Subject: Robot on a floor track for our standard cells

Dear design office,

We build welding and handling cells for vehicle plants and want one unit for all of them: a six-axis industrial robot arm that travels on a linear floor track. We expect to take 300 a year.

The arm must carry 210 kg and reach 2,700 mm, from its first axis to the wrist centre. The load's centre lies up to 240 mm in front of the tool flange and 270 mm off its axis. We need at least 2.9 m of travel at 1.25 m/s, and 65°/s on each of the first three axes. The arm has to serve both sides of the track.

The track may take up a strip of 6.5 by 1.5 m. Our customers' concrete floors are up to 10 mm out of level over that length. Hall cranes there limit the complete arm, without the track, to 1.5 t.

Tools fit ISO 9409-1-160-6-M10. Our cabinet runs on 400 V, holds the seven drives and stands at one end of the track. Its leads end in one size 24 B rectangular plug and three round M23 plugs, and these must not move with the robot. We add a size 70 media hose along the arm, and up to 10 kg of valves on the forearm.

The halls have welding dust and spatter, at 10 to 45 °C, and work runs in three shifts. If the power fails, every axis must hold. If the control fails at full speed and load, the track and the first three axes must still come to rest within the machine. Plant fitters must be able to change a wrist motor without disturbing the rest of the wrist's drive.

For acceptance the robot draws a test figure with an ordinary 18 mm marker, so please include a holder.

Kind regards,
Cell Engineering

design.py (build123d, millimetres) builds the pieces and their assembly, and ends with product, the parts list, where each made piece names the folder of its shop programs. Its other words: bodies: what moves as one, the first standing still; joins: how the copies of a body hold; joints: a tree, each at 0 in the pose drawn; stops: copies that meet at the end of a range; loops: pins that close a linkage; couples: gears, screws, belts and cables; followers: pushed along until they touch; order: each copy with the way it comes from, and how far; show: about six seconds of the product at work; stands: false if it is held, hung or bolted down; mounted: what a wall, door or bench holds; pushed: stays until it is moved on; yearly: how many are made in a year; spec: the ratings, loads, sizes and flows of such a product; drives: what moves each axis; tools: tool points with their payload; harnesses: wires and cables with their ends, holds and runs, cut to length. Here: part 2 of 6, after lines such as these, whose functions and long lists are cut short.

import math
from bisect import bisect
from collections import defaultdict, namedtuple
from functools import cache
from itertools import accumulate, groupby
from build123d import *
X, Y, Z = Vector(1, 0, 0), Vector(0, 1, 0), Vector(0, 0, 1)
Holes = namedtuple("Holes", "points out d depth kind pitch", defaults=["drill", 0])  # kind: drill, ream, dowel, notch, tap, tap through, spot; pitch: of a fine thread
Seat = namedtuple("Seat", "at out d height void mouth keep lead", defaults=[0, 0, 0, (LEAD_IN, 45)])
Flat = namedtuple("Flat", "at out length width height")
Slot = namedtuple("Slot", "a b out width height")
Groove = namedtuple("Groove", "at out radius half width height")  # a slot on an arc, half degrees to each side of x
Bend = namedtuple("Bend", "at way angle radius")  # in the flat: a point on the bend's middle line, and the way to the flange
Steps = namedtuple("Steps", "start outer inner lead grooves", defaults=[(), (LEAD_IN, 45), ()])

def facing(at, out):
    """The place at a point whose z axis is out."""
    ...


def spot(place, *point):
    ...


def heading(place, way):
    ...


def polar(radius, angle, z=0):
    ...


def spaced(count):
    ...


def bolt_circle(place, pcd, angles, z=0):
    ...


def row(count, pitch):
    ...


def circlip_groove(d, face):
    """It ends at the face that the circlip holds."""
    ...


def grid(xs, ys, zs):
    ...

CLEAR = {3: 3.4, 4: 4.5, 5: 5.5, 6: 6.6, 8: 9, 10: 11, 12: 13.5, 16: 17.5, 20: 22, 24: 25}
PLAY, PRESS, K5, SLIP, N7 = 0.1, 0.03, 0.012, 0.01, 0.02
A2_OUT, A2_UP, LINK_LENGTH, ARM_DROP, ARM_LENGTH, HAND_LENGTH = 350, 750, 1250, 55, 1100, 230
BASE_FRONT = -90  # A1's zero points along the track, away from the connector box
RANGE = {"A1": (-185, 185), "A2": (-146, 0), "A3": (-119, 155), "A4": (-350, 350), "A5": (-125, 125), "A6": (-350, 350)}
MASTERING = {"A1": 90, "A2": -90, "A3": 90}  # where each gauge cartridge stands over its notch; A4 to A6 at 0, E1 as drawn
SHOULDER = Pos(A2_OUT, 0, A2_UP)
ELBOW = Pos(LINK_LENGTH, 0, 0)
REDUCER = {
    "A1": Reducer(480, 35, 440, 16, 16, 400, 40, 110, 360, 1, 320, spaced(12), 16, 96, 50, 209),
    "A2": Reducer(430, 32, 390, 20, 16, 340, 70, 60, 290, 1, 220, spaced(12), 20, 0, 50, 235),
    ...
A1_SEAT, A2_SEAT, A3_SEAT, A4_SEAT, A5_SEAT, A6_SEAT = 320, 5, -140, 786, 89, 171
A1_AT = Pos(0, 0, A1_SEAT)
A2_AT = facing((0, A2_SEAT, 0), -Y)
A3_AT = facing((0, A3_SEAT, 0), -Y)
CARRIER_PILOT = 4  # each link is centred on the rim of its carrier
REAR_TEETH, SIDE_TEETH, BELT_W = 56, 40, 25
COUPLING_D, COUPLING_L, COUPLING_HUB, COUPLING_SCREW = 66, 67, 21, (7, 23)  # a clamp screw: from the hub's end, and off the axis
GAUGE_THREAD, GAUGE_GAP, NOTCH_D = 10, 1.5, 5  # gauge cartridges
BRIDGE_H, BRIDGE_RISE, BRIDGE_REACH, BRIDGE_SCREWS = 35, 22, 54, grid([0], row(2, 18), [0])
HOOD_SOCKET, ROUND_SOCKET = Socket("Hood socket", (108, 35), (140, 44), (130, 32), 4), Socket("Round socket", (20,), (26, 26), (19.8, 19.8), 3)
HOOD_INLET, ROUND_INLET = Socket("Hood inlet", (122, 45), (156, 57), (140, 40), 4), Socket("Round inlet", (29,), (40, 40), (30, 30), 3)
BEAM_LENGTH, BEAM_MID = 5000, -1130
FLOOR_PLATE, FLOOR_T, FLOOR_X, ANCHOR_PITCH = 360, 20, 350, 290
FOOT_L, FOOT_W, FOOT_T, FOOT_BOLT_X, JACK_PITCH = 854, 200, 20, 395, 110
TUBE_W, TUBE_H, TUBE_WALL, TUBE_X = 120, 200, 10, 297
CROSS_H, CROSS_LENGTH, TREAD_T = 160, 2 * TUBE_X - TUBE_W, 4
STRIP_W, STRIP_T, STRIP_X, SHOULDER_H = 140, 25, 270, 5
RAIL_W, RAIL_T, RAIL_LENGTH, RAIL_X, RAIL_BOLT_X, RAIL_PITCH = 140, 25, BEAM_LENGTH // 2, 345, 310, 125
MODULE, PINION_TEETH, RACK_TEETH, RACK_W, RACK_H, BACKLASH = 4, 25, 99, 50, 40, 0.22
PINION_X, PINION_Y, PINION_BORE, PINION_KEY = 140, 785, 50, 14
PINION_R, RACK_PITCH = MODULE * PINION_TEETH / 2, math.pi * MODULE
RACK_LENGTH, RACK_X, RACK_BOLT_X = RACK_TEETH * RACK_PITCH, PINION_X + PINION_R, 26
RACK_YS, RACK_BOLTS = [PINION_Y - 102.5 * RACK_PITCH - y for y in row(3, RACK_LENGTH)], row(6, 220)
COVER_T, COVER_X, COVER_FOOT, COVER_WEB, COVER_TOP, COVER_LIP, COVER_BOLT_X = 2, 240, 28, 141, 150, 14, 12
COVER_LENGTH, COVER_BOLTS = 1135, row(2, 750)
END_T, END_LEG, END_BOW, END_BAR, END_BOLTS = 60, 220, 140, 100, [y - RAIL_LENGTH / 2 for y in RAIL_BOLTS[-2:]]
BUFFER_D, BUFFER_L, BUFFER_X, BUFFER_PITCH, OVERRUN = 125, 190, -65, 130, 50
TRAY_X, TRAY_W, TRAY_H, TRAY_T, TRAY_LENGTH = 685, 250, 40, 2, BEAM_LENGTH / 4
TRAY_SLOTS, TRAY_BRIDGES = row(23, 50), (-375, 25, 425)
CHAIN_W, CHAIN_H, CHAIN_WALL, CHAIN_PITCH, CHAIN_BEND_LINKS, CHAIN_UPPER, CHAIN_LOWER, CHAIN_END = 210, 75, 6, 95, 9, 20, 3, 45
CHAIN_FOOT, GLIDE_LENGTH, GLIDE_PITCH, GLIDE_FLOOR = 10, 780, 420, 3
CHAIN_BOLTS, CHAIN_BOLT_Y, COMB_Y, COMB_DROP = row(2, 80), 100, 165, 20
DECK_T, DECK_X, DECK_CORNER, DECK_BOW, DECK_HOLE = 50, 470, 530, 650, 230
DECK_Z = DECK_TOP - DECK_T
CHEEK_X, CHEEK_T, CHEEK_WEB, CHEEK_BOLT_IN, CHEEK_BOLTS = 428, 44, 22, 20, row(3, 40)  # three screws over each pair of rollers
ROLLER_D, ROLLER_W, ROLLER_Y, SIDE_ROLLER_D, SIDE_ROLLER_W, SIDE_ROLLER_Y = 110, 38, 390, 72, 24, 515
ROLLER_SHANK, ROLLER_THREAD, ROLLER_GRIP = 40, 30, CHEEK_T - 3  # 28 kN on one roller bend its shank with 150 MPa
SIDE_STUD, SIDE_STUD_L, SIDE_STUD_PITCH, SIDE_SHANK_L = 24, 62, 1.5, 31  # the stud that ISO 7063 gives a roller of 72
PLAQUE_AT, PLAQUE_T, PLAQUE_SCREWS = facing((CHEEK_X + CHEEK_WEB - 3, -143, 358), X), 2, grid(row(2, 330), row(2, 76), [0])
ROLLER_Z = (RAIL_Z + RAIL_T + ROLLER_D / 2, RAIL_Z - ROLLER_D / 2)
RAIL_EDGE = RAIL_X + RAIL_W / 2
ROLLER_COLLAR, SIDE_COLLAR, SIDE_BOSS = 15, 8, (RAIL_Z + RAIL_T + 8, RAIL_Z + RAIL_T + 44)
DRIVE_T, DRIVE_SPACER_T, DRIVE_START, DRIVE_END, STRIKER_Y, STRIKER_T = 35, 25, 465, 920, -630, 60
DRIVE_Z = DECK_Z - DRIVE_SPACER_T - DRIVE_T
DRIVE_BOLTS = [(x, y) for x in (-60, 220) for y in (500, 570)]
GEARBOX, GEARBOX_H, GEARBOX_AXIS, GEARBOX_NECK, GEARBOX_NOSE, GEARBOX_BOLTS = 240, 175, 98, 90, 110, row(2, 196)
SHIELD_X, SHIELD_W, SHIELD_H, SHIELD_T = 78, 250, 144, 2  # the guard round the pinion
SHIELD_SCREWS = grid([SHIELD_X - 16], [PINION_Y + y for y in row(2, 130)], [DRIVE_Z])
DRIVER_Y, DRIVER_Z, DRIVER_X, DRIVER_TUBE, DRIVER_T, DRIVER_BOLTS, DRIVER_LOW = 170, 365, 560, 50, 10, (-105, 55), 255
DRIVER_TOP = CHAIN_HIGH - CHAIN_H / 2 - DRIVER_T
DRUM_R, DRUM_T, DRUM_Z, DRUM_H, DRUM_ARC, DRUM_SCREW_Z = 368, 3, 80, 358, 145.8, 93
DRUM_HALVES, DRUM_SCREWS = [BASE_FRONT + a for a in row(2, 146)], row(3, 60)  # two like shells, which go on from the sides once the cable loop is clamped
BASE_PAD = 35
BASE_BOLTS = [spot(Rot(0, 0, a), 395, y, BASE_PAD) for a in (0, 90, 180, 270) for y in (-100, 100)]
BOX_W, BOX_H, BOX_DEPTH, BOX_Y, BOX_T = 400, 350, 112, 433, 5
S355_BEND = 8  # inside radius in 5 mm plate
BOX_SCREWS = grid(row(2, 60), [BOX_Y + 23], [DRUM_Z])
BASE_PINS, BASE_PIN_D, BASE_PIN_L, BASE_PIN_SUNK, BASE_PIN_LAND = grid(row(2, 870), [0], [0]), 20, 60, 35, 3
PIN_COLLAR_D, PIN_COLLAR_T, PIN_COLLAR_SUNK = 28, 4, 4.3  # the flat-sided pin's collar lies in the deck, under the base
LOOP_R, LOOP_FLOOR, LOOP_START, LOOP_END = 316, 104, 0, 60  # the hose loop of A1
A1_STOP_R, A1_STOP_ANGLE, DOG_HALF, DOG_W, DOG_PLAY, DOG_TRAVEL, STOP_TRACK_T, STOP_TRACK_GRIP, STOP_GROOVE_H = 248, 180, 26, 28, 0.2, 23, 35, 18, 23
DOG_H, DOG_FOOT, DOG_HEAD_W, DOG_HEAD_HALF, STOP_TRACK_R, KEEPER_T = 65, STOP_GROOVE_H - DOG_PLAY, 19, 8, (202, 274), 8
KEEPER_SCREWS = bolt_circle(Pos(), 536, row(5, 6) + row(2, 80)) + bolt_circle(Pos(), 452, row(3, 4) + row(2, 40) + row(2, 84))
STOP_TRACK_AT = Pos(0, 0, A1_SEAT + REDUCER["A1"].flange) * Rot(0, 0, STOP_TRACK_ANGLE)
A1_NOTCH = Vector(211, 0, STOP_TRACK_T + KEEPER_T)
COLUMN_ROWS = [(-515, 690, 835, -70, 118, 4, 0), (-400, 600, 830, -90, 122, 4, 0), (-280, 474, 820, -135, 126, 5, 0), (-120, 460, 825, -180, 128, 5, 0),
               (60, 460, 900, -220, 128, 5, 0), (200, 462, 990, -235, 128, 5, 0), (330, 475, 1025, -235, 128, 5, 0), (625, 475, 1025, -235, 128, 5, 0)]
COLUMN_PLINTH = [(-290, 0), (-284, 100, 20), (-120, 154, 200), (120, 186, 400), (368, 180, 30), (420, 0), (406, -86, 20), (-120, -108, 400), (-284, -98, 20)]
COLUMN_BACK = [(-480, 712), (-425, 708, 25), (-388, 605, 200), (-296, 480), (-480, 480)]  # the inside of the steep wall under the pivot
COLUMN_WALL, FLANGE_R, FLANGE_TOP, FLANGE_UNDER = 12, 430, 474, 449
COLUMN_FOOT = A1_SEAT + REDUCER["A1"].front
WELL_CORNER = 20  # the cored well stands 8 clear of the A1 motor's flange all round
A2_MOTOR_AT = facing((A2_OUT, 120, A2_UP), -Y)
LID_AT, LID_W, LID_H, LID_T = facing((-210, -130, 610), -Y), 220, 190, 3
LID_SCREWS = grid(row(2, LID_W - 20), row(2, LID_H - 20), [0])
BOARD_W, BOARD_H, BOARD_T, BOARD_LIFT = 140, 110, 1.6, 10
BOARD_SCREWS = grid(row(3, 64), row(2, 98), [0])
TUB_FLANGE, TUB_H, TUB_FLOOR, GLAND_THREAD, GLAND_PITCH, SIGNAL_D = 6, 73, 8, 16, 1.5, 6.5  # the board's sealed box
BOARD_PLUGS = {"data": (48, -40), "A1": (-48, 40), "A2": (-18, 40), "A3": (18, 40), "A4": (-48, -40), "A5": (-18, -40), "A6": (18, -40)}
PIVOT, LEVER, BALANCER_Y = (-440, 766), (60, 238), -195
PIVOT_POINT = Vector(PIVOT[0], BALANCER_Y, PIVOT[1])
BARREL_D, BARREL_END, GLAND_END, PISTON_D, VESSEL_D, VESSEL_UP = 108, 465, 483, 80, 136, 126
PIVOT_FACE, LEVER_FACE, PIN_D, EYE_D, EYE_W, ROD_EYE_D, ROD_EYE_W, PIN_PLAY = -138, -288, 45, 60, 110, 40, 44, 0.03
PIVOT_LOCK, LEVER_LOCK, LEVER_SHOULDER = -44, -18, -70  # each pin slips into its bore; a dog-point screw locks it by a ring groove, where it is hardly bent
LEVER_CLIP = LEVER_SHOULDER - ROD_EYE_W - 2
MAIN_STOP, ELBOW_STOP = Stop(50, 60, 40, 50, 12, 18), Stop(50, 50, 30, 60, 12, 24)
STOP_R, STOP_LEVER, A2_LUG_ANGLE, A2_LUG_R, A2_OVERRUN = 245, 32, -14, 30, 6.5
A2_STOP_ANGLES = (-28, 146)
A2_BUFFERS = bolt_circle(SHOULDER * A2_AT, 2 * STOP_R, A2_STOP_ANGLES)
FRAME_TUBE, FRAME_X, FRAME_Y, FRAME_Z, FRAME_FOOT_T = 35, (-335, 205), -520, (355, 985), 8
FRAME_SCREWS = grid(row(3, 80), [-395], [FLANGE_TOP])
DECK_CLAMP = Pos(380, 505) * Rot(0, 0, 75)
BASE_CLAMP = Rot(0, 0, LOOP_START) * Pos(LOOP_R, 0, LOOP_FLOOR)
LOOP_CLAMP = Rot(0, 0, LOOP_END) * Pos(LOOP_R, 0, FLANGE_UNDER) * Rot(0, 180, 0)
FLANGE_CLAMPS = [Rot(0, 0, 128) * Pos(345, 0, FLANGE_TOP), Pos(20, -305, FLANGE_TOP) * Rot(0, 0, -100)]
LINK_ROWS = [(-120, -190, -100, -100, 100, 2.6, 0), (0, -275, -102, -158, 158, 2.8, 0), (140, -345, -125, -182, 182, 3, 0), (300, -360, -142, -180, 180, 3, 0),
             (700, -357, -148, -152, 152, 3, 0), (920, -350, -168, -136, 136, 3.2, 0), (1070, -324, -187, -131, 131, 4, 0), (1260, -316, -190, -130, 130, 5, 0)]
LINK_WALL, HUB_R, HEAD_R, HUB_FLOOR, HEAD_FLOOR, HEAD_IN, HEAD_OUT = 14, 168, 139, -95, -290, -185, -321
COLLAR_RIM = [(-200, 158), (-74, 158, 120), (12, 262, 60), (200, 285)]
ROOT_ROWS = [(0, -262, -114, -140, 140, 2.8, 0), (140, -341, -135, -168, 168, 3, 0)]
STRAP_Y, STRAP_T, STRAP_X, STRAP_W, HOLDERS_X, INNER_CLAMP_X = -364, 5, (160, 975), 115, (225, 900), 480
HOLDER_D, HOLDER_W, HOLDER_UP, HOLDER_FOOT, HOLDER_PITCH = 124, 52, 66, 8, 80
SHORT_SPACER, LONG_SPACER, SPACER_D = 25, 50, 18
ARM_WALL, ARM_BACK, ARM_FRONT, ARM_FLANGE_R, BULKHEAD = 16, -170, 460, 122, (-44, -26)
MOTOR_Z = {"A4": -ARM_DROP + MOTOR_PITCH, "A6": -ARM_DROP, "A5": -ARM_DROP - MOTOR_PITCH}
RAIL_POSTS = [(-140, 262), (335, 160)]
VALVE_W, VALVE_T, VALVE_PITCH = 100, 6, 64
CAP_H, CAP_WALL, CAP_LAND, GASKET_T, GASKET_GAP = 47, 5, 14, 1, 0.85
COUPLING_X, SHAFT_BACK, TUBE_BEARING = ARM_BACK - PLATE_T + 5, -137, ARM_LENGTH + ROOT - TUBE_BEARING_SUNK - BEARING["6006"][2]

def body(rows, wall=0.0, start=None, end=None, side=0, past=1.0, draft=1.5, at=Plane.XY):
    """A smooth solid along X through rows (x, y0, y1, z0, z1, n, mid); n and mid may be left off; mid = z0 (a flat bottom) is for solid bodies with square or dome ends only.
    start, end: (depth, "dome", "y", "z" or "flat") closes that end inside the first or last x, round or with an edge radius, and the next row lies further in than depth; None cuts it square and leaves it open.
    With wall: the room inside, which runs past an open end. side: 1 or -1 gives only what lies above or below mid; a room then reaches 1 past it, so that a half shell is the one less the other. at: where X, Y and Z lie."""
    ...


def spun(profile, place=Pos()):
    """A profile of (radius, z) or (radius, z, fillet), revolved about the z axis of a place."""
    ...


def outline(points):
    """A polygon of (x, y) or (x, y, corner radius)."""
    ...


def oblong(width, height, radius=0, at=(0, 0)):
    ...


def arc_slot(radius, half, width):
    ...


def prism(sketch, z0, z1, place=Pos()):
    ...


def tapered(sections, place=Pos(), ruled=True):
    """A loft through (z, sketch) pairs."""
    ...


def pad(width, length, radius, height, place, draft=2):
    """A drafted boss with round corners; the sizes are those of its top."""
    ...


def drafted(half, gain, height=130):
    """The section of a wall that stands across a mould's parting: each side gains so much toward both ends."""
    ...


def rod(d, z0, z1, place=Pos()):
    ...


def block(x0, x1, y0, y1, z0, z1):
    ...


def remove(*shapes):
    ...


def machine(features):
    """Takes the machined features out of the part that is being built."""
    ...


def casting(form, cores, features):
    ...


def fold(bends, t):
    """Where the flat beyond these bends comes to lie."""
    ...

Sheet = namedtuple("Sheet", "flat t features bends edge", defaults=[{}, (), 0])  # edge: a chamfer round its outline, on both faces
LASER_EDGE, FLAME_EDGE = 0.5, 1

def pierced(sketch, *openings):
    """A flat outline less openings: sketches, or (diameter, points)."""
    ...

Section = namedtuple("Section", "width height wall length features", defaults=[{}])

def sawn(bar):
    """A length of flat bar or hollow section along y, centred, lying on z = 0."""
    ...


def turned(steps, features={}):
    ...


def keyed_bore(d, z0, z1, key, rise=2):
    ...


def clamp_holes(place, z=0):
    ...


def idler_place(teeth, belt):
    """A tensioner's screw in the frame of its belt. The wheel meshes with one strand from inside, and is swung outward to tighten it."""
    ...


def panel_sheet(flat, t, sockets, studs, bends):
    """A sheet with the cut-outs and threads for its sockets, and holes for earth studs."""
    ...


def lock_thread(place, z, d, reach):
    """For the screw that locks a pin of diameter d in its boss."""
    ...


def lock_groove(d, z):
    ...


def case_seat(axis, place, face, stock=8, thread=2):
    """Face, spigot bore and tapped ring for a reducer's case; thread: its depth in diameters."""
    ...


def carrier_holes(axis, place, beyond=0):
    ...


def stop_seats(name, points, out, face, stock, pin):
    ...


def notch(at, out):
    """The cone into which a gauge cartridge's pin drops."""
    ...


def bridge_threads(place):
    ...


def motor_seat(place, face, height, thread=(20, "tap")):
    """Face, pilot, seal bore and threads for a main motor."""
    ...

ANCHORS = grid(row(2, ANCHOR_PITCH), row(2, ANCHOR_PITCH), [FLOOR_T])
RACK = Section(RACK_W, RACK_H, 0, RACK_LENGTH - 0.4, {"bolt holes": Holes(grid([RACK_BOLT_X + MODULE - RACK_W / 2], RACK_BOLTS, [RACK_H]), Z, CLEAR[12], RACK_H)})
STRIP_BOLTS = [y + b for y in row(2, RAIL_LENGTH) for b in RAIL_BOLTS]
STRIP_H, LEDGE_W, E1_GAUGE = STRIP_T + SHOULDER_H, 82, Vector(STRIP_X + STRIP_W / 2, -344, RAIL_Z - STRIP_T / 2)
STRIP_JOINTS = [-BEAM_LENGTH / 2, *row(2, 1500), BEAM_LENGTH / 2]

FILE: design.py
STRIP_CUTS = {"rail ledge": Flat((RAIL_X - RAIL_W / 2 + LEDGE_W / 2 - STRIP_X, 0, STRIP_T), Z, LEDGE_W, BEAM_LENGTH, SHOULDER_H),
              "rail threads": Holes(grid([RAIL_BOLT_X - STRIP_X], STRIP_BOLTS, [STRIP_T]), Z, 20, STRIP_T, "tap through"),
              "cover threads": Holes(grid([COVER_X + COVER_BOLT_X - STRIP_X], [y + b for y in row(4, COVER_LENGTH) for b in COVER_BOLTS], [STRIP_H]), Z, 6, 14, "tap")}
RAIL_SEAT = STRIP_CUTS | {"E1 notch": notch((STRIP_W / 2, E1_GAUGE.Y + BEAM_MID, STRIP_T / 2), X)}
RACK_SEAT = STRIP_CUTS | {"rack ledge": Flat((RACK_X - MODULE + RACK_W - LEDGE_W / 2 - STRIP_X, 0, STRIP_T), Z, LEDGE_W, BEAM_LENGTH, SHOULDER_H),
                          "rack threads": Holes(grid([RACK_X + RACK_BOLT_X - STRIP_X], [y + b - BEAM_MID for y in RACK_YS for b in RACK_BOLTS], [STRIP_T]), Z, 12, STRIP_T, "tap through")}
TRAY_ANCHORS = grid([0], row(2, 840), [TRAY_T])
GLIDE_HOLES = grid(row(2, CHAIN_W - 20), row(3, GLIDE_PITCH), [TRAY_T])
TRAY_BENDS = [Bend((s * TRAY_W / 2, 0), (s, 0), 90, TRAY_T) for s in (-1, 1)]
FISHPLATE_T, FISHPLATE_BOLTS = 3, grid([0], row(2, TRAY_LENGTH - 2 * TRAY_SLOTS[-1]), [0])
PANEL_Y, PANEL_T, PANEL_FOOT = BEAM_MID + BEAM_LENGTH / 2 - 73, 4, 50
PANEL_BENDS = [Bend((0, 0), (0, 1), 90, PANEL_T)]
PANEL_SOCKETS = {"motors": (HOOD_INLET, Pos(-28, -48)), "data": (ROUND_INLET, Pos(32, -102)), "E1 power": (ROUND_INLET, Pos(82, -44)), "E1 signal": (ROUND_INLET, Pos(82, -102))}
PANEL_STUDS = {"earth": Pos(-20, -105), "bond": Pos(-85, -105), "cabinet earth": Pos(-52, -105)}


def strip_middle(n):
    return Y * sum(STRIP_JOINTS[n:n + 2]) / 2


def seat_strip(seat, n):
    """The n-th length of a seat, with the holes that fall in it."""
    start, end = STRIP_JOINTS[n:n + 2]
    cuts = {name: f._replace(points=[p - strip_middle(n) for p in f.points if start < p.Y < end]) if isinstance(f, Holes) else f for name, f in seat.items()}
    return Section(STRIP_W, STRIP_H, 0, end - start, cuts)


def floor_plate():
    return Sheet(pierced(oblong(FLOOR_PLATE, FLOOR_PLATE, 10), (20, ANCHORS), (CLEAR[20], [(FOOT_BOLT_X - FLOOR_X, 0)])), FLOOR_T)


def tread_sheet():
    return Sheet(oblong(CROSS_LENGTH, BEAM_LENGTH / 2), TREAD_T)


def rail_cover():
    top, lip = COVER_FOOT + COVER_WEB, COVER_FOOT + COVER_WEB + COVER_TOP
    flat = pierced(oblong(lip + COVER_LIP, COVER_LENGTH - 1, 3, ((lip + COVER_LIP) / 2, 0)), (CLEAR[6], grid([COVER_BOLT_X], COVER_BOLTS, [0])))
    return Sheet(flat, COVER_T, {}, [Bend((x, 0), (1, 0), angle, COVER_T) for x, angle in ((COVER_FOOT, 90), (top, -90), (lip, -90))])


def end_bar():
    outer, inner, back = TUBE_X + TUBE_W / 2, RAIL_X - RAIL_W / 2, END_BOW + END_BAR
    flat = outline([(-outer, -END_LEG), (-inner, -END_LEG), (-inner, END_BOW, 60), (inner, END_BOW, 60), (inner, -END_LEG), (outer, -END_LEG), (outer, back, 150), (-outer, back, 150)])
    return Sheet(flat, END_T, {"bolt holes": Holes(grid(row(2, 2 * RAIL_BOLT_X), END_BOLTS, [END_T]), Z, CLEAR[20], END_T),
                               "buffer threads": Holes(grid(row(3, BUFFER_PITCH), [END_BOW], [END_T / 2]), -Y, 16, 36, "tap")}, edge=FLAME_EDGE)


def tray():
    flat = pierced(oblong(TRAY_W + 2 * TRAY_H, TRAY_LENGTH), (CLEAR[8], TRAY_ANCHORS + GLIDE_HOLES), (12, grid(row(2, TRAY_W + TRAY_H), TRAY_SLOTS, [0])),
                   (6, grid([TRAY_W / 2 + x for x in (17, 31)], TRAY_BRIDGES, [0])))
    return Sheet(flat, TRAY_T, {}, TRAY_BENDS)


def fishplate():
    return Sheet(pierced(oblong(26, 180, 4), (CLEAR[10], FISHPLATE_BOLTS)), FISHPLATE_T)


def chain_foot():
    return Sheet(oblong(CHAIN_W, 110, 5), CHAIN_FOOT, {"threads": Holes(grid(CHAIN_BOLTS, [0], [CHAIN_FOOT]), Z, 8, CHAIN_FOOT, "tap through")})


def floor_panel():
    flat = outline([(-110, PANEL_FOOT), (-110, -130, 8), (110, -130, 8), (110, PANEL_FOOT)])
    return panel_sheet(flat, PANEL_T, PANEL_SOCKETS, PANEL_STUDS, PANEL_BENDS)


def make_rack():
    pitch_line, flank = MODULE - RACK_W / 2, math.tan(math.radians(20))
    half = RACK_PITCH / 4 + BACKLASH / 4
    gap = outline([(pitch_line + depth, s * (half - depth * flank)) for depth, s in ((-MODULE - 1, 1), (1.25 * MODULE, 1), (1.25 * MODULE, -1), (-MODULE - 1, -1))])
    with BuildPart() as part:
        add(sawn(RACK))
        remove(*[prism(gap, 0, RACK_H, Pos(0, y)) for y in row(RACK_TEETH + 1, RACK_PITCH)])
    return part.part


PINION = Steps(0, [(2 * (PINION_R + MODULE), RACK_H)], [(PINION_BORE, RACK_H)])


def make_pinion():
    base, tip, root = PINION_R * math.cos(math.radians(20)), PINION_R + MODULE, PINION_R - 1.25 * MODULE
    involute = lambda r: math.degrees(math.tan(math.acos(base / r)) - math.acos(base / r))
    half = 90 / PINION_TEETH - math.degrees(BACKLASH / 4 / PINION_R) + involute(PINION_R)
    foot = half + 0.32
    radii, step = [base + (tip - base) * k / 4 for k in range(5)], 360 / PINION_TEETH
    with BuildPart() as part:
        with BuildSketch():
            with BuildLine():
                for a in (k * step for k in range(PINION_TEETH)):
                    for s in (-1, 1):
                        Line(polar(root, a + s * foot), polar(base, a + s * half))
                        Spline(*[polar(r, a + s * (half - involute(r))) for r in radii])
                    ThreePointArc(*[polar(tip, a + s * (half - involute(tip))) for s in (-1, 0, 1)])
                    ThreePointArc(polar(root, a + foot), polar(root, a + step / 2), polar(root, a + step - foot))
            make_face()
        extrude(amount=RACK_H)
        add(turned(PINION._replace(outer=[(2 * tip + 2, RACK_H)])), mode=Mode.INTERSECT)
        keyed_bore(PINION_BORE, 0, RACK_H, PINION_KEY, 3.5)
    return part.part


# ================================================================ carriage
CHEEK_MID, CHEEK_BOLT_X, CHEEK_BOLT_YS = CHEEK_X + CHEEK_T / 2, CHEEK_X + CHEEK_BOLT_IN, [y + s for y in row(2, 2 * ROLLER_Y) for s in CHEEK_BOLTS]
SIDE_ROLLER_X = RAIL_EDGE + SIDE_ROLLER_D / 2
CHEEK_AT = facing((CHEEK_X, 0, 0), X)
ROLLER_SEATS = grid([CHEEK_X], row(2, 2 * ROLLER_Y), ROLLER_Z)
CHEEK_CUTS = {
    **{f"roller face {n}": Flat((CHEEK_X, y, 325), -X, 250, 320, 4) for n, y in enumerate(row(2, 900), 1)},
    "top face": Flat((CHEEK_MID, 0, DECK_Z), Z, 80, 1120, 7),
    "driver face": Flat((CHEEK_X + CHEEK_WEB, DRIVER_Y - 25, DRIVER_Z), X, 220, 100, 4),
    **{f"nut face {n}": Seat(p + X * ROLLER_GRIP, X, 62, 6) for n, p in enumerate(ROLLER_SEATS, 1)},
    **{f"roller bore {n}": Seat(p - X, X, ROLLER_SHANK, ROLLER_GRIP + 1, 0, ROLLER_GRIP + 1) for n, p in enumerate(ROLLER_SEATS, 1)},
    "driver threads": Holes(grid([CHEEK_X + CHEEK_WEB], [DRIVER_Y + y for y in DRIVER_BOLTS], [DRIVER_Z]), X, 12, CHEEK_WEB + 3, "tap through"),
    "side nut faces": Holes(grid([SIDE_ROLLER_X], row(2, 2 * SIDE_ROLLER_Y), SIDE_BOSS[1:]), Z, 2 * SIDE_STUD, 8, "spot"),
    "side roller bores": Holes(grid([SIDE_ROLLER_X], row(2, 2 * SIDE_ROLLER_Y), SIDE_BOSS[1:]), Z, SIDE_STUD, 42, "ream"),
    "deck threads": Holes(grid([CHEEK_BOLT_X], CHEEK_BOLT_YS, [DECK_Z]), Z, 20, 36, "tap")}
BRUSH_Y, BRUSH_Z = SIDE_ROLLER_Y + 42, sum(SIDE_BOSS) / 2
for end in (-1, 1):
    CHEEK_CUTS[f"side roller face {end + 2}"] = Slot(*grid([CHEEK_X - 1], [end * (SIDE_ROLLER_Y - 30), end * BRUSH_Y], [SIDE_BOSS[0] - 10]), X, 20, 58)
    CHEEK_CUTS[f"brush face {end + 2}"] = Slot((CHEEK_X - 1, end * (BRUSH_Y + 10), 305), (CHEEK_X - 1, end * (BRUSH_Y + 10), 378), X, 20, 58)
CHEEK_TOOLING = {"tooling holes": Holes(grid([CHEEK_X + CHEEK_WEB], (-290, 0, 290), [DRIVER_Z]), X, 8, CHEEK_WEB + 4)}
CHEEK_JIG = {f"brush thread {end + 2}": Holes([Vector(CHEEK_MID, end * BRUSH_Y, BRUSH_Z)], Y * end, 8, 18, "tap") for end in (-1, 1)}
CHEEK_JIG |= {"gauge thread": Holes([Vector(CHEEK_X + CHEEK_T, E1_GAUGE.Y, E1_GAUGE.Z)], X, GAUGE_THREAD, CHEEK_T, "tap through"),
              "plate threads": Holes([spot(PLAQUE_AT, p) for p in PLAQUE_SCREWS], X, 5, 12, "tap")}


def cheek_form():
    parting = CHEEK_AT * Pos(0, 0, -3)
    with BuildPart() as part:
        add(pad(2 * ROLLER_Y, 168, 6, CHEEK_WEB, parting * Pos(0, 386)))
        add(pad(2 * ROLLER_Y, 45, 6, CHEEK_T - 4, parting * Pos(0, 450)))
        add(pad(200, 84, 10, CHEEK_WEB + 6, parting * Pos(DRIVER_Y - 25, DRIVER_Z)))
        for end in (-1, 1):
            add(pad(116, 290, 14, CHEEK_T + 3, parting * Pos(end * ROLLER_Y, 329)))
            add(pad(130, 42, 8, 56, parting * Pos(end * (BRUSH_Y - 62), BRUSH_Z)))
            gusset = lambda g: outline([(end * 430, 350 - g), (end * (452 + g), 350 - g), (end * (484 + g), 472 + g), (end * 430, 472 + g)])
            add(tapered([(0, gusset(1.5)), (36, gusset(0))], parting))
    return part.part


def make_carriage_cheek():
    with BuildPart() as part:
        add(cheek_form())
        for name, cut in (CHEEK_TOOLING | CHEEK_CUTS | CHEEK_JIG).items():
            machine({name: cut})
    return part.part


def cheek_plate():
    return Sheet(pierced(oblong(360, 106, 4), (CLEAR[5], PLAQUE_SCREWS)), PLAQUE_T)


DECK_TIE = Pos(-130, 590) * Rot(0, 0, 90)
DRIVE_HOLE = 19  # wide for M16: the drive is shifted to set the backlash


def deck():
    with BuildSketch() as flat:
        with BuildLine():
            for s in (-1, 1):
                ThreePointArc((s * DECK_X, s * DECK_CORNER), (0, s * DECK_BOW), (-s * DECK_X, s * DECK_CORNER))
                Line((s * DECK_X, -s * DECK_CORNER), (s * DECK_X, s * DECK_CORNER))
        make_face()
        RegularPolygon(DECK_HOLE, 8, major_radius=False, rotation=22.5, mode=Mode.SUBTRACT)
    return Sheet(flat.sketch, DECK_T, {"robot threads": Holes([Vector(p.X, p.Y, DECK_T) for p in BASE_BOLTS], Z, 24, DECK_T, "tap through"),
                                       "pin holes": Holes([p + Z * DECK_T for p in BASE_PINS], Z, BASE_PIN_D, DECK_T, "ream"),
                                       "collar seat": Seat(BASE_PINS[1] + Z * (DECK_T - PIN_COLLAR_SUNK), Z, PIN_COLLAR_D + 2, PIN_COLLAR_SUNK),
                                       "clamp threads": Holes(clamp_holes(DECK_CLAMP, DECK_T) + [DECK_TIE.position + Z * DECK_T], Z, 8, 17, "tap"),
                                       "cheek holes": Holes(grid(row(2, 2 * CHEEK_BOLT_X), CHEEK_BOLT_YS, [DECK_T]), Z, CLEAR[20], DECK_T),
                                       "drive holes": Holes([Vector(*p, DECK_T) for p in DRIVE_BOLTS], Z, DRIVE_HOLE, DECK_T)}, edge=FLAME_EDGE)


def drive_plate():
    flat = pierced(outline([(-100, DRIVE_START, 10), (262, DRIVE_START, 10), (262, DRIVE_END, 10), (-185, DRIVE_END), (-185, 840, 10), (-100, 700, 100)]), (GEARBOX_NOSE + 4, [(PINION_X, PINION_Y)]))
    bolts = [Vector(*p, DRIVE_T) for p in DRIVE_BOLTS] + [p + (PINION_X, PINION_Y, 0) for p in grid(GEARBOX_BOLTS, GEARBOX_BOLTS, [DRIVE_T])]
    return Sheet(flat, DRIVE_T, {"threads": Holes(bolts, Z, 16, DRIVE_T, "tap through"), "guard threads": Holes([p - Z * DRIVE_Z for p in SHIELD_SCREWS], -Z, 6, 13, "tap")})


SHIELD_BENDS = [Bend((u * SHIELD_W / 2, v * SHIELD_H / 2), (u, v), -90 if v > 0 else 90, SHIELD_T) for u, v in ((0, 1), (0, -1), (-1, 0), (1, 0))]
SHIELD_TOP = fold(SHIELD_BENDS[:1], SHIELD_T)
SHIELD_AT = facing((SHIELD_X, PINION_Y, DRIVE_Z - spot(SHIELD_TOP, 0, SHIELD_H, SHIELD_T).Y), X)


def pinion_guard():
    """Back, floor and two ends, which reach over the rack."""
    u, v, short, long, notch = SHIELD_W / 2 - 4, SHIELD_H / 2 - 4, 104, 184, 9
    half = [(u, -v - short, 4), (u, -v), (u + short, -v, 4), (u + short, notch), (u + long, notch, 4), (u + long, v, 4), (u, v), (u, v + 32, 4)]
    flat = outline(half + [(-x, *rest) for x, *rest in half[::-1]])
    return Sheet(pierced(flat, (CLEAR[6], [spot((SHIELD_AT * SHIELD_TOP).inverse(), p) for p in SHIELD_SCREWS])), SHIELD_T, {}, SHIELD_BENDS)


def drive_spacer():
    holes = Holes([Vector(*p, DRIVE_SPACER_T) for p in DRIVE_BOLTS], Z, DRIVE_HOLE, DRIVE_SPACER_T)
    return Sheet(outline([(-100, DRIVE_START, 10), (262, DRIVE_START, 10), (262, 605, 10), (-100, 605, 10)]), DRIVE_SPACER_T, {"bolt holes": holes})


STRIKER = Section(220, STRIKER_T, 0, 190)
DRIVE_STRIKER = STRIKER._replace(length=STRIKER.length - DRIVE_SPACER_T - DRIVE_T)
THRUST_BAR = Section(60, DRIVE_SPACER_T + DRIVE_T, 0, 300)  # the drive plate shifts along it, and bears on it in a crash
DRIVER_ARM = Section(DRIVER_TUBE, DRIVER_TUBE, 4, DRIVER_X - DRIVER_TUBE / 2 - CHEEK_X - CHEEK_WEB - DRIVER_T)
DRIVER_POST = Section(DRIVER_TUBE, DRIVER_TUBE, 4, DRIVER_TOP - DRIVER_LOW)


def driver_flange():
    return Sheet(pierced(oblong(196, 84, 8, (-25, 0)), (CLEAR[12], grid(DRIVER_BOLTS, [0], [0]))), DRIVER_T)


def driver_shelf():
    flat = outline([(DRIVER_X - 35, 90, 8), (TRAY_X + CHAIN_W / 2, 90, 8), (TRAY_X + CHAIN_W / 2, 230, 8), (DRIVER_X - 35, 230, 8)])
    return Sheet(flat, DRIVER_T, {"threads": Holes(grid([TRAY_X + x for x in CHAIN_BOLTS], [CHAIN_END + CHAIN_BOLT_Y], [DRIVER_T]), Z, 8, DRIVER_T, "tap through")})


# ================================================================ base
BASE_CUTS = {
    "underside": Seat((0, 0, 0), -Z, 960, 4, 680),
    "pin holes": Holes(BASE_PINS, -Z, BASE_PIN_D + PLAY, DRUM_Z + 5, "ream"),
    **case_seat("A1", A1_AT, 520, 5),
    "drum step": Seat((0, 0, DRUM_Z), Z, 790, 32, keep=2 * DRUM_R),
    **{f"foot top {n}": Flat(polar(430, 90 * n, DRUM_Z), Z, *(90, 150)[::(-1) ** n], 5) for n in range(1, 5)},
    "clamp face": Flat(BASE_CLAMP.position + X * 5, Z, 106, 56, 12),
    "clamp threads": Holes(clamp_holes(BASE_CLAMP), Z, 8, 22, "tap"),
    "box threads": Holes(BOX_SCREWS, Z, 8, 20, "tap"),
    "bolt faces": Holes(BASE_BOLTS, Z, 48, 8, "spot"),
    "bolt holes": Holes(BASE_BOLTS, Z, CLEAR[24], BASE_PAD)}
BASE_DRAINS = {"drain holes": Holes(bolt_circle(Pos(), 600, spaced(4), 110), Z, 8, 26)}
BASE_JIG = {"drum threads": Holes([polar(DRUM_R, half + a, DRUM_SCREW_Z) for half in DRUM_HALVES for a in DRUM_SCREWS], None, 6, 13, "tap")}


def base_form():
    parting = Pos(0, 0, -4)
    with BuildPart() as part:
        add(spun([(0, -4), (376, -4), (372, 106), (256, 110, 12), (246, A1_SEAT + 4), (0, A1_SEAT + 4)]))
        for a in (0, 90, 180, 270):
            add(pad(110, 270, 34, BASE_PAD + 7, parting * Rot(0, 0, a) * Pos(378, 0), 3))
            add(pad(134, 126, 20, DRUM_Z + 8, parting * Rot(0, 0, a) * Pos(398, 0), 3))
    return part.part


def base_core():
    with BuildPart() as part:
        add(spun([(0, -44), (342, -44), (346, -4), (342, 86, 12), (236, 90, 20), (229, 281, 10), (196, 281), (193, A1_SEAT + 44), (0, A1_SEAT + 44)]))
        for a in (0, 90, 180, 270):
            add(pad(100, 70, 16, 58, Rot(0, 0, a) * Pos(362, 0, -4), 3))
    return part.part


def make_base():
    return casting(base_form(), [base_core()], BASE_DRAINS | BASE_CUTS | BASE_JIG)


STOP_TRACK_SCREWS = row(6, 360 / REDUCER["A1"].count)
STOP_TRACK_TOOLING = {"tooling holes": Holes(bolt_circle(Pos(), 424, row(2, 90) + row(2, 46), STOP_TRACK_T), Z, 8, STOP_TRACK_T)}


def sector(inner, outer, half):
    with BuildSketch() as flat:
        with BuildLine():
            for r, s in ((inner, -1), (outer, 1)):
                ThreePointArc(polar(r, -half), (r, 0), polar(r, half))
                Line(polar(inner, s * half), polar(outer, s * half))
        make_face()
    return flat.sketch


def stop_keeper():
    """It reaches over both sides of the trailing stop's foot."""
    flat = pierced(sector(*STOP_TRACK_R, 46), arc_slot(A1_STOP_R, DOG_HEAD_HALF + DOG_TRAVEL + 1, DOG_HEAD_W + 1.5))
    return Sheet(flat, KEEPER_T, {"screw holes": Holes([p + Z * KEEPER_T for p in KEEPER_SCREWS], Z, CLEAR[6], KEEPER_T), "A1 notch": notch(A1_NOTCH - Z * STOP_TRACK_T, Z)})


def stop_track():
    seats = bolt_circle(Pos(), REDUCER["A1"].pcd, STOP_TRACK_SCREWS, STOP_TRACK_GRIP)
    return Sheet(sector(*STOP_TRACK_R, 64), STOP_TRACK_T, {
        "groove": Groove((0, 0, STOP_TRACK_T - STOP_GROOVE_H), Z, A1_STOP_R, DOG_HALF + DOG_TRAVEL - math.degrees(DOG_PLAY / A1_STOP_R), DOG_W + 2 * DOG_PLAY, STOP_GROOVE_H),
        "counterbores": Holes(seats, Z, 26, STOP_TRACK_T - STOP_TRACK_GRIP, "spot"),
        "screw holes": Holes([p + Z * (STOP_TRACK_T - STOP_TRACK_GRIP) for p in seats], Z, CLEAR[16], STOP_TRACK_T),
        "keeper threads": Holes([p + Z * STOP_TRACK_T for p in KEEPER_SCREWS], Z, 6, 14, "tap")} | STOP_TRACK_TOOLING)


def trailing_stop():
    return Sheet(arc_slot(A1_STOP_R, DOG_HALF, DOG_W + 3), DOG_H)


def make_drum():
    with BuildPart() as part:
        with BuildSketch(Plane.XZ.rotated((0, 0, -DRUM_ARC / 2))):
            add(oblong(DRUM_T, DRUM_H, 0, (DRUM_R + DRUM_T / 2, DRUM_Z + DRUM_H / 2)))
        revolve(axis=Axis.Z, revolution_arc=DRUM_ARC)
        machine(DRUM_HOLES)
    return part.part

DRUM_HOLES = {"screw holes": Holes([polar(DRUM_R + DRUM_T, a, DRUM_SCREW_Z) for a in DRUM_SCREWS], None, CLEAR[6], DRUM_T + 1)}
BOX_BENDS = [Bend((u * BOX_W / 2, v * BOX_H / 2), (u, v), -90 if v < 0 else 90, S355_BEND) for u, v in ((0, -1), (0, 1), (-1, 0), (1, 0))]
BOX_FLOOR = fold(BOX_BENDS[:1], BOX_T)
BOX_AT = facing((0, BOX_Y, DRUM_Z - spot(BOX_FLOOR, 0, -BOX_H, BOX_T).Y), -Y)
BOX_SOCKETS, BOX_STUDS = {"motors": (HOOD_SOCKET, Pos(120, 25) * Rot(0, 0, -90)), "data": (ROUND_SOCKET, Pos(55, -45))}, {"earth": Pos(165, -100)}


def connector_box():
    u, v = BOX_W / 2 - 9, BOX_H / 2 - 9
    quarter = lambda t: [(u + BOX_DEPTH, v, 5), (u, v), (u, v + (58 if t > 0 else 44), 5)]
    cross = outline([(s * p[0], t * p[1], *p[2:]) for s, t in ((1, 1), (-1, 1), (-1, -1), (1, -1)) for p in quarter(t)[::s * t]])
    screws = [spot((BOX_AT * BOX_FLOOR).inverse(), p) for p in BOX_SCREWS]
    return panel_sheet(pierced(cross, (CLEAR[8], screws)), BOX_T, BOX_SOCKETS, BOX_STUDS, BOX_BENDS)


# ================================================================ column
PIVOT_AT = facing((PIVOT[0], PIVOT_FACE, PIVOT[1]), -Y)
A2_PLUGS = bolt_circle(A2_MOTOR_AT, 250, (70, 250))
FEED_RIBS = bolt_circle(SHOULDER * A2_AT, 400, A2_STOP_ANGLES)  # inside, along the shoulder's barrel: they feed the motor wall, the reducer's ring and the stop bosses
SHOULDER_RIB = facing(spot(SHOULDER * Rot(0, 14, 0), STOP_R, 0, 0), Y) * Rot(0, 0, 180)
COLUMN_TIE = facing((10, 228, 760), Y) * Rot(0, 0, 70)
A1_PIN = polar(A1_STOP_R, A1_STOP_ANGLE, STOP_TRACK_AT.position.Z + STOP_TRACK_T - STOP_GROOVE_H + DOG_H + STOP_LEVER)
A1_GAUGE = spot(Rot(0, 0, -BASE_FRONT - MASTERING["A1"]) * STOP_TRACK_AT, A1_NOTCH)
A2_BRIDGE = SHOULDER * Rot(0, -A2_LUG_ANGLE, 0) * Plane((0, 16, 272), -Y, Z).location
COLUMN_CUTS = {
    "foot face": Seat((0, 0, COLUMN_FOOT - CARRIER_PILOT + 2), -Z, 410, 12, 200),
    "A1 carrier seat": Seat((0, 0, COLUMN_FOOT), -Z, REDUCER["A1"].carrier, 2, 200, 2),
    "A1 carrier threads": Holes(carrier_holes("A1", A1_AT), -Z, 16, 28, "tap"),
    "loop clamp face": Seat(LOOP_CLAMP.position, -Z, 104, 10),
    "loop clamp threads": Holes(clamp_holes(LOOP_CLAMP), -Z, 8, 17, "tap"),
    "hose slot": Slot(polar(LOOP_R + 4, 80, 482), polar(LOOP_R + 22, 108, 482), -Z, 76, 39),
    **case_seat("A2", SHOULDER * A2_AT, 440, 8),
    **stop_seats("A1 stop", [A1_PIN], -Z, 96, 26, MAIN_STOP),
    **stop_seats("A2 stop", A2_BUFFERS, -Y, MAIN_STOP.d + 4, 8, MAIN_STOP),
    "bridge face": Slot(*[spot(A2_BRIDGE, -18, y, 10) for y in (-70, 50)], -Y, 20, 36),
    "bridge threads": bridge_threads(A2_BRIDGE),
    "gauge thread": Holes([Vector(A1_GAUGE.X, A1_GAUGE.Y, 480)], Z, GAUGE_THREAD, 37, "tap through"),
    "pivot face": Seat(PIVOT_AT.position, -Y, 140, 5),
    "pivot bore": Seat(spot(PIVOT_AT, 0, 0, -62), -Y, EYE_D, 62, 0, 62),
    "lock thread": lock_thread(PIVOT_AT, PIVOT_LOCK, EYE_D, 64),
    "lid face": Flat(LID_AT.position, -Y, LID_W + 24, LID_H + 24, 5),
    "lid threads": Holes([spot(LID_AT, p) for p in LID_SCREWS], -Y, 6, 12, "tap"),
    **motor_seat(A2_MOTOR_AT, 280, 5),
    "plug threads": Holes(A2_PLUGS, Y, 16, 40, "tap through"),
    "tie face": Holes([COLUMN_TIE.position], Y, 40, 5, "spot"),
    "tie thread": Holes([COLUMN_TIE.position], Y, 8, 15, "tap"),
    **{f"clamp face {n}": Seat(c.position, Z, 104, 10) for n, c in enumerate(FLANGE_CLAMPS, 1)},
    "frame face": Flat((0, -405, FLANGE_TOP), Z, 260, 80, 5),
    "frame threads": Holes(FRAME_SCREWS, Z, 12, 28, "tap through"),
    "clamp threads": Holes([p for c in FLANGE_CLAMPS for p in clamp_holes(c)], Z, 8, 17, "tap")}


COLUMN_TOOLING = {"tooling holes": Holes(bolt_circle(Pos(), 810, (50, 145, 215, 310), 480), Z, 8, 38)}


def shoulder_room(wall=0):
    """What is left free on the column's right for the reducer and the upper arm."""
    edge = lambda g: outline([(-30 - g, 1100), (117 - g, 770, 80), (135 - g, 505 - g, 110), (420, 490 - g, 60), (520, 400 - g), (700, 400 - g), (700, 1100)])
    return tapered([(1 - wall, edge(wall)), (150, edge(wall + 10))], Plane.XZ.location)


@cache
def column_form():
    with BuildPart() as flange:
        add(spun([(0, 438), (FLANGE_R - 6, 438), (FLANGE_R + 2, 462, 50), (FLANGE_R - 6, 486), (0, 486)], Rot(0, 0, 45)))
        add(prism(drafted(21, -8, 440), -500, 500, Plane((0, 0, 462), Z, X).location), mode=Mode.INTERSECT)
    with BuildPart() as part:
        add(body(COLUMN_ROWS, start=(72, "z"), end=(275, "z"), at=Plane.XZ))
        add(prism(outline(COLUMN_PLINTH), 470, 500))
        add(spun([(0, 0), (47, 0), (41, 135, 24), (0, 135)], SHOULDER_RIB))
        remove(shoulder_room())
        add(flange.part)
        add(pad(180, 44, 8, 135, facing((200, 0, 494), -Y)))  # the ledge under the shoulder
        add(spun([(0, 422), (188, 422), (204, 450), (0, 450)], Rot(0, 0, 45)))
        add(spun([(0, -PIVOT_FACE + 4), (60, -PIVOT_FACE + 4), (65, 20), (0, 20)], facing((PIVOT[0], 0, PIVOT[1]), -Y)))
        add(spun([(0, -34), (19, -34), (17, 4), (0, 4)], COLUMN_TIE))
        add(pad(LID_W + 4, LID_H + 4, 14, 120, LID_AT * Pos(0, 0, -116)))
    return part.part


@cache
def column_prints():
    well = tapered([(z, oblong(w, l, WELL_CORNER, (x, 0))) for z, w, l, x in ((370, 208, 208, 0), (530, 208, 208, 0), (600, 262, 208, -27), (1030, 262, 208, -27))])
    return [well, prism(oblong(LID_W - 36, LID_H - 36, 12), -60, 60, LID_AT), prism(oblong(250, 190, 70), 40, 270, facing((-165, 0, 655), Y))]


@cache
def column_core():
    with BuildPart() as part:
        add(body(COLUMN_ROWS, COLUMN_WALL, start=(72, "z"), end=(275, "z"), at=Plane.XZ))
        remove(shoulder_room(COLUMN_WALL + 6), prism(outline(COLUMN_BACK), -150, 150, Plane.XZ.location))
        remove(spun([(0, -20), (290, -20), (290, 36), (218, 40, 8), (214, 52, 6), (186, 56, 10), (174, 260), (0, 260)], facing((A2_OUT, 0, A2_UP), Y)))
        remove(block(-600, 700, -300, 300, 400, 482), rod(110, 50, 200, facing((PIVOT[0], 0, PIVOT[1]), -Y)))
        remove(spun([(0, -60), (30, -60), (40, 80), (0, 80)], facing((PIVOT[0], 0, PIVOT[1]), Y)))  # a strut ties the pivot boss to the far wall, and feeds it from the riser there
        remove(*[spun([(0, 20), (28, 20), (34, 240), (0, 240)], facing(p, Y)) for p in FEED_RIBS])
        remove(prism(oblong(LID_W + 4, LID_H + 4, 14), -20, 10, LID_AT))
        remove(*[spun([(0, -82), (22, -82, 6), (40, -54, 10), (44, 0), (0, 0)], place) for place in (facing(A1_PIN, -Z), *[facing(p, -Y) for p in A2_BUFFERS])])
        for piece in column_prints():
            add(piece)
    return part.part


def column_pockets():
    """The reducer's and the motor's pocket, in the shoulder."""
    place = facing((A2_OUT, 0, A2_UP), Y)
    return [spun([(0, -50), (165, -50), (167, -1), (163, 82, 4), (0, 82)], place), spun([(0, 123), (152, 123, 10), (162, 260), (0, 260)], place)]


def make_column():
    return casting(column_form(), [*column_pockets(), column_core()], COLUMN_TOOLING | COLUMN_CUTS)


def board_lid():
    return Sheet(pierced(oblong(LID_W, LID_H, 12), (CLEAR[6], LID_SCREWS)), LID_T, {"standoff threads": Holes([p + Z * LID_T for p in BOARD_SCREWS], Z, 3, LID_T, "tap through")})


# Each lead crosses the box to the far row of sockets, which gives it the slack to be plugged with the lid held off
GLANDS = {name: Vector(x + math.copysign(8, y), -y, TUB_H) for name, (x, y) in BOARD_PLUGS.items()}
TUB_CUTS = {"joint face": Flat((0, 0, 0), -Z, LID_W + 20, LID_H + 20, 3),
            "gland face": Flat((0, 0, TUB_H), Z, BOARD_W + 40, BOARD_H + 40, 3),
            "gland threads": Holes(list(GLANDS.values()), Z, GLAND_THREAD, TUB_FLOOR, "tap through", GLAND_PITCH),
            "screw holes": Holes([p + Z * TUB_FLANGE for p in LID_SCREWS], Z, CLEAR[6], TUB_FLANGE)}


def tub_form():
    return united(pad(LID_W, LID_H, 12, TUB_FLANGE + 3, Pos(0, 0, -3)), pad(BOARD_W + 22, BOARD_H + 22, 16, TUB_H + 5.5, Pos(0, 0, -3)))


def tub_core():
    return pad(BOARD_W + 10, BOARD_H + 10, 10, TUB_H - TUB_FLOOR + 3, Pos(0, 0, -3))


def make_board_box():
    return casting(tub_form(), [tub_core()], TUB_CUTS)


def lid_gasket():
    return Sheet(pierced(oblong(LID_W, LID_H, 12), oblong(BOARD_W + 30, BOARD_H + 30, 12), (CLEAR[6], LID_SCREWS)), GASKET_T)


def make_resolver_board():
    return prism(pierced(oblong(BOARD_W, BOARD_H), (3.2, BOARD_SCREWS)), 0, BOARD_T)


FRAME_H = FRAME_Z[1] - FRAME_Z[0]
FRAME_POST = Section(FRAME_TUBE, FRAME_TUBE, 3, FRAME_H, {"corner threads": Holes(grid([0], row(2, FRAME_H - FRAME_TUBE), [FRAME_TUBE]), Z, 6, 3, "tap through")})  # for a customer's panel
FRAME_BAR = Section(FRAME_TUBE, FRAME_TUBE, 3, FRAME_X[1] - FRAME_X[0] - FRAME_TUBE, {"vent": Holes([Vector(0, 220, 0)], -Z, 4, 4)})


def frame_foot():
    return Sheet(pierced(outline([(-115, -372, 6), (-115, FRAME_Y - 25, 6), (115, FRAME_Y - 25, 6), (115, -372, 6)]), (CLEAR[12], FRAME_SCREWS)), FRAME_FOOT_T)


PIVOT_PIN = Steps(-58, [(EYE_D - PIN_PLAY, 1), (EYE_D + K5, EYE_W + 4), (72, EYE_W + 12)], grooves=[lock_groove(EYE_D, PIVOT_LOCK)])  # no shoulder where it leaves the boss: 67 MPa under 25 kN
LEVER_PIN = Steps(LEVER_CLIP - 6, [(ROD_EYE_D + K5, LEVER_SHOULDER), (PIN_D - PIN_PLAY, 0), (56, 6)], grooves=[circlip_groove(ROD_EYE_D, LEVER_CLIP), lock_groove(PIN_D, LEVER_LOCK)])


def pin_holes(pin):
    return {"puller thread": Holes([Z * pin.outer[-1][1]], Z, 12, 18, "tap")}


# ================================================================ upper arm
LEVER_AT = facing((LEVER[0], LEVER_FACE, LEVER[1]), -Y) * Rot(0, 0, 90)
LUG_ANGLE = 158
ELBOW_LUG = X * LINK_LENGTH + polar(205, LUG_ANGLE)
A2_LUG = Rot(0, -A2_LUG_ANGLE, 0)
A2_NOTCH = A2_LUG * facing((STOP_R + A2_LUG_R, spot(A2_BRIDGE, BRIDGE_REACH, 0, 0).Y, 0), X)
A3_GAUGE = Rot(0, -LUG_ANGLE, 0) * facing((160.5, -136, 0), polar(1, -15))  # about the elbow: through the lug, onto the forearm's boss
HUB_FACE, HEAD_FACE = A2_SEAT - REDUCER["A2"].front, A3_SEAT - REDUCER["A3"].front
STRAP_SCREWS = grid([x + s for x in HOLDERS_X for s in row(2, HOLDER_PITCH)], [STRAP_Y + SHORT_SPACER], [0])
LINK_CUTS = {
    "hub face": Seat((0, HUB_FACE + 2, 0), Y, 2 * HUB_R + 12, 12),
    "A2 carrier seat": Seat((0, HUB_FACE, 0), Y, REDUCER["A2"].carrier, 2, 0, 2),
    "head recess": Seat((LINK_LENGTH, HEAD_FACE + 3, 0), Y, REDUCER["A3"].body + 5, 75, 200),
    "A3 carrier seat": Seat((LINK_LENGTH, HEAD_FACE, 0), Y, REDUCER["A3"].carrier, 6, 0, 3),
    "A2 notch": notch(A2_NOTCH.position, heading(A2_NOTCH, Z)),
    "gauge thread": Holes([spot(ELBOW * A3_GAUGE, 0, 0, 68)], heading(A3_GAUGE, Z), GAUGE_THREAD, 44, "tap through"),
    "hub floor": Seat((0, HUB_FLOOR, 0), -Y, 258, 6, 0),
    "A2 carrier holes": Holes(carrier_holes("A2", A2_AT, HUB_FACE - HUB_FLOOR), -Y, CLEAR[20], HUB_FACE - HUB_FLOOR),
    "head floor": Seat((LINK_LENGTH, HEAD_FLOOR, 0), -Y, 224, 5, keep=130),
    "A3 carrier holes": Holes(carrier_holes("A3", ELBOW * A3_AT, HEAD_FACE - HEAD_FLOOR), -Y, CLEAR[16], HEAD_FACE - HEAD_FLOOR),
    "lever face": Seat(LEVER_AT.position, -Y, 64, 12),
    "lever bore": Seat(spot(LEVER_AT, 0, 0, -72), -Y, PIN_D, 72, 0, 72),
    "lock thread": lock_thread(LEVER_AT, LEVER_LOCK, PIN_D, 54),
    "spacer faces": Holes(STRAP_SCREWS, -Y, SPACER_D + 2, 24, "spot"),
    "spacer threads": Holes(STRAP_SCREWS, -Y, 8, 16, "tap")}


def across(x, z=0):
    """A place on the upper arm whose z axis points outward."""
    return facing((x, 0, z), -Y) * Rot(0, 0, 180)


def lever_point(a2):
    return spot(SHOULDER * Rot(0, a2, 0), LEVER[0], BALANCER_Y, LEVER[1])


def balancer_place(a2):
    """The counterbalance lies along x from its pivot, with z across the robot."""
    return Plane(PIVOT_POINT, lever_point(a2) - PIVOT_POINT, -Y).location


def balancer_relief(wall=0):
    """The hollow in the arm's inner edge that takes the accumulators when it leans back onto its stop"""
    back, floor = RANGE["A2"][0] - A2_OVERRUN, VESSEL_UP + VESSEL_D / 2 + 14 + wall
    edge = lambda lift: outline([(floor - lift, -140), (floor - lift, 70 + wall, 45 + wall), (-90, 90 + wall), (-90, -140)])
    sections = [(40, edge(0)), (BARREL_END + wall / 2, edge(0)), (BARREL_END + 30 + wall, edge(26)), (BARREL_END + 72 + wall, edge(150))]
    return tapered(sections, (SHOULDER * Rot(0, back, 0)).inverse() * balancer_place(back) * facing((0, 0, 0), X))


def elbow_lug():
    """It meets A3's stop pins. Its foot spreads, and runs on through the shell's wall"""
    return spun([(0, 134), (19, 135, 4), (21, 163, 20), (38, 196, 10), (38, 222, 6), (0, 222)], across(ELBOW_LUG.X, ELBOW_LUG.Y))


@cache
def link_form():
    side = lambda draft: outline([(-200, 0), *[(x, y - draft, *corner) for x, y, *corner in COLLAR_RIM], (200, 0)])
    with BuildPart() as hub:
        add(spun([(0, 43), (HUB_R, 49), (HUB_R, 200, 300), (HUB_R - 12, 300), (0, 300)], across(0)))
        add(tapered([(z, side(abs(z) / 30)) for z in row(3, 180)], Rot(180, 0, 0)), mode=Mode.INTERSECT)
    with BuildPart() as part:
        add(body(LINK_ROWS, start=(60, "dome")))
        add(hub.part)
        add(spun([(0, -HEAD_IN - 5), (HEAD_R, -HEAD_IN, 4), (HEAD_R, -HEAD_OUT, 7), (0, -HEAD_OUT + 5)], across(LINK_LENGTH) * Rot(0, 0, 180)))
        lever = [(90, -95, 60, 215, 298, 4), (180, -70, 54, 221, 294, 4), (230, -54, 52, 223, 293, 4), (LEVER[1] + 52, -52, 52, 224, 292, 4)]
        add(body(lever, end=(52, "z"), draft=0, at=Plane((LEVER[0], 0, 0), Z, -Y)))
        add(spun([(0, STOP_LEVER - 4), (A2_LUG_R, STOP_LEVER - 3, 3), (A2_LUG_R, 64, 40), (56, 168), (0, 168)], A2_LUG * across(STOP_R)))
        add(tapered([(y, oblong(96, width, 8)) for y, width in ((66, 54), (160, 84))], A2_LUG * across(STOP_R - 48)))  # a web ties the stop lug to the hub
        add(elbow_lug())
        add(pad(60, 30, 12, 75, Pos(428, -304, 110), 12))
        remove(balancer_relief())
    return part.part


@cache
def link_prints():
    pocket = outline([(-290, -52, 22), (-190, -98, 120), (-30, -123), (-30, 123), (-190, 98, 120), (-290, 52, 22)])
    with BuildPart() as head:
        add(rod(2 * 126.8, -HEAD_FLOOR + 3, 400, facing((LINK_LENGTH, 0, 0), -Y)))
        add(prism(pocket, -HEAD_FLOOR + 3, 400, facing((LINK_LENGTH, 0, 0), -Y)))
    return [spun([(0, 76), (70, 76, 12), (88, -HUB_FLOOR + 4), (140, -HUB_FLOOR + 4, 8), (146, 400), (0, 400)], across(0)), head.part,
            prism(oblong(70, 104, 16), 320, 400, facing((INNER_CLAMP_X, 0, 0), -Y)),
            rod(REDUCER["A3"].body - 4, 130, -HEAD_FACE - 5, facing((LINK_LENGTH, 0, 0), -Y))]


@cache
def link_core():
    with BuildPart() as part:
        add(body(ROOT_ROWS + LINK_ROWS[3:-1] + [(1085, *LINK_ROWS[-2][1:])], LINK_WALL))
        remove(balancer_relief(LINK_WALL), elbow_lug(), *[rod(34, -26, 30, facing(p, -Y)) for p in STRAP_SCREWS])
        for piece in link_prints()[:3]:
            add(piece)
    return part.part


def make_upper_arm():
    return casting(link_form(), [link_core(), link_prints()[3]], LINK_CUTS)


STRAP_AT = facing((0, STRAP_Y, 0), -Y)
STRAP_SPARES = grid((290, INNER_CLAMP_X - 70), row(2, 76), [STRAP_T])  # threads for a customer's clamps, closed by their screws
INNER_CLAMP = facing((INNER_CLAMP_X, STRAP_Y + LONG_SPACER, 0), Y) * Rot(0, 0, -90)


def holder_plate():
    (x0, x1), h = STRAP_X, STRAP_W / 2
    flat = outline([(x0, -h, 6), (660, -h), (665, -h - 10), (795, -h - 10), (800, -h), (x1, -h, 6), (x1, h, 6), (800, h), (795, h + 10), (665, h + 10), (660, h), (x0, h, 6)])
    return Sheet(pierced(flat, (CLEAR[8], [spot(STRAP_AT.inverse(), p) for p in STRAP_SCREWS + clamp_holes(INNER_CLAMP)])), STRAP_T,
                 {"spare threads": Holes(STRAP_SPARES, Z, 6, STRAP_T, "tap through")}, edge=LASER_EDGE)


# ================================================================ forearm
ALONG = facing((0, 0, -ARM_DROP), X)
VALVE_SCREWS = [Vector(x, y, z) for x, z in RAIL_POSTS for y in row(2, VALVE_PITCH)]
A3_PLUG = Pos(0, -108, 156)
REAR_BELTS = {"A4": ALONG * Rot(0, 0, -90), "A5": ALONG * Rot(0, 0, 90)}
REAR_IDLERS = {axis: place * Pos(0, 0, BULKHEAD[0]) * idler_place(REAR_TEETH, "rear") * Rot(180, 0, 0) for axis, place in REAR_BELTS.items()}
RETAINER_SCREWS = [Vector(-20 * s, y * s) for s in (1, -1) for y in (58, 92)]
ARM_PORTS = [Vector(COUPLING_X + COUPLING_L - COUPLING_SCREW[0], 95, z + COUPLING_SCREW[1]) for z in MOTOR_Z.values()]  # the belts are seen through them too
A3_NOTCH = Rot(0, -MASTERING["A3"], 0) * A3_GAUGE
A3_SEAL_AT = facing((0, -95, 0), -Y)
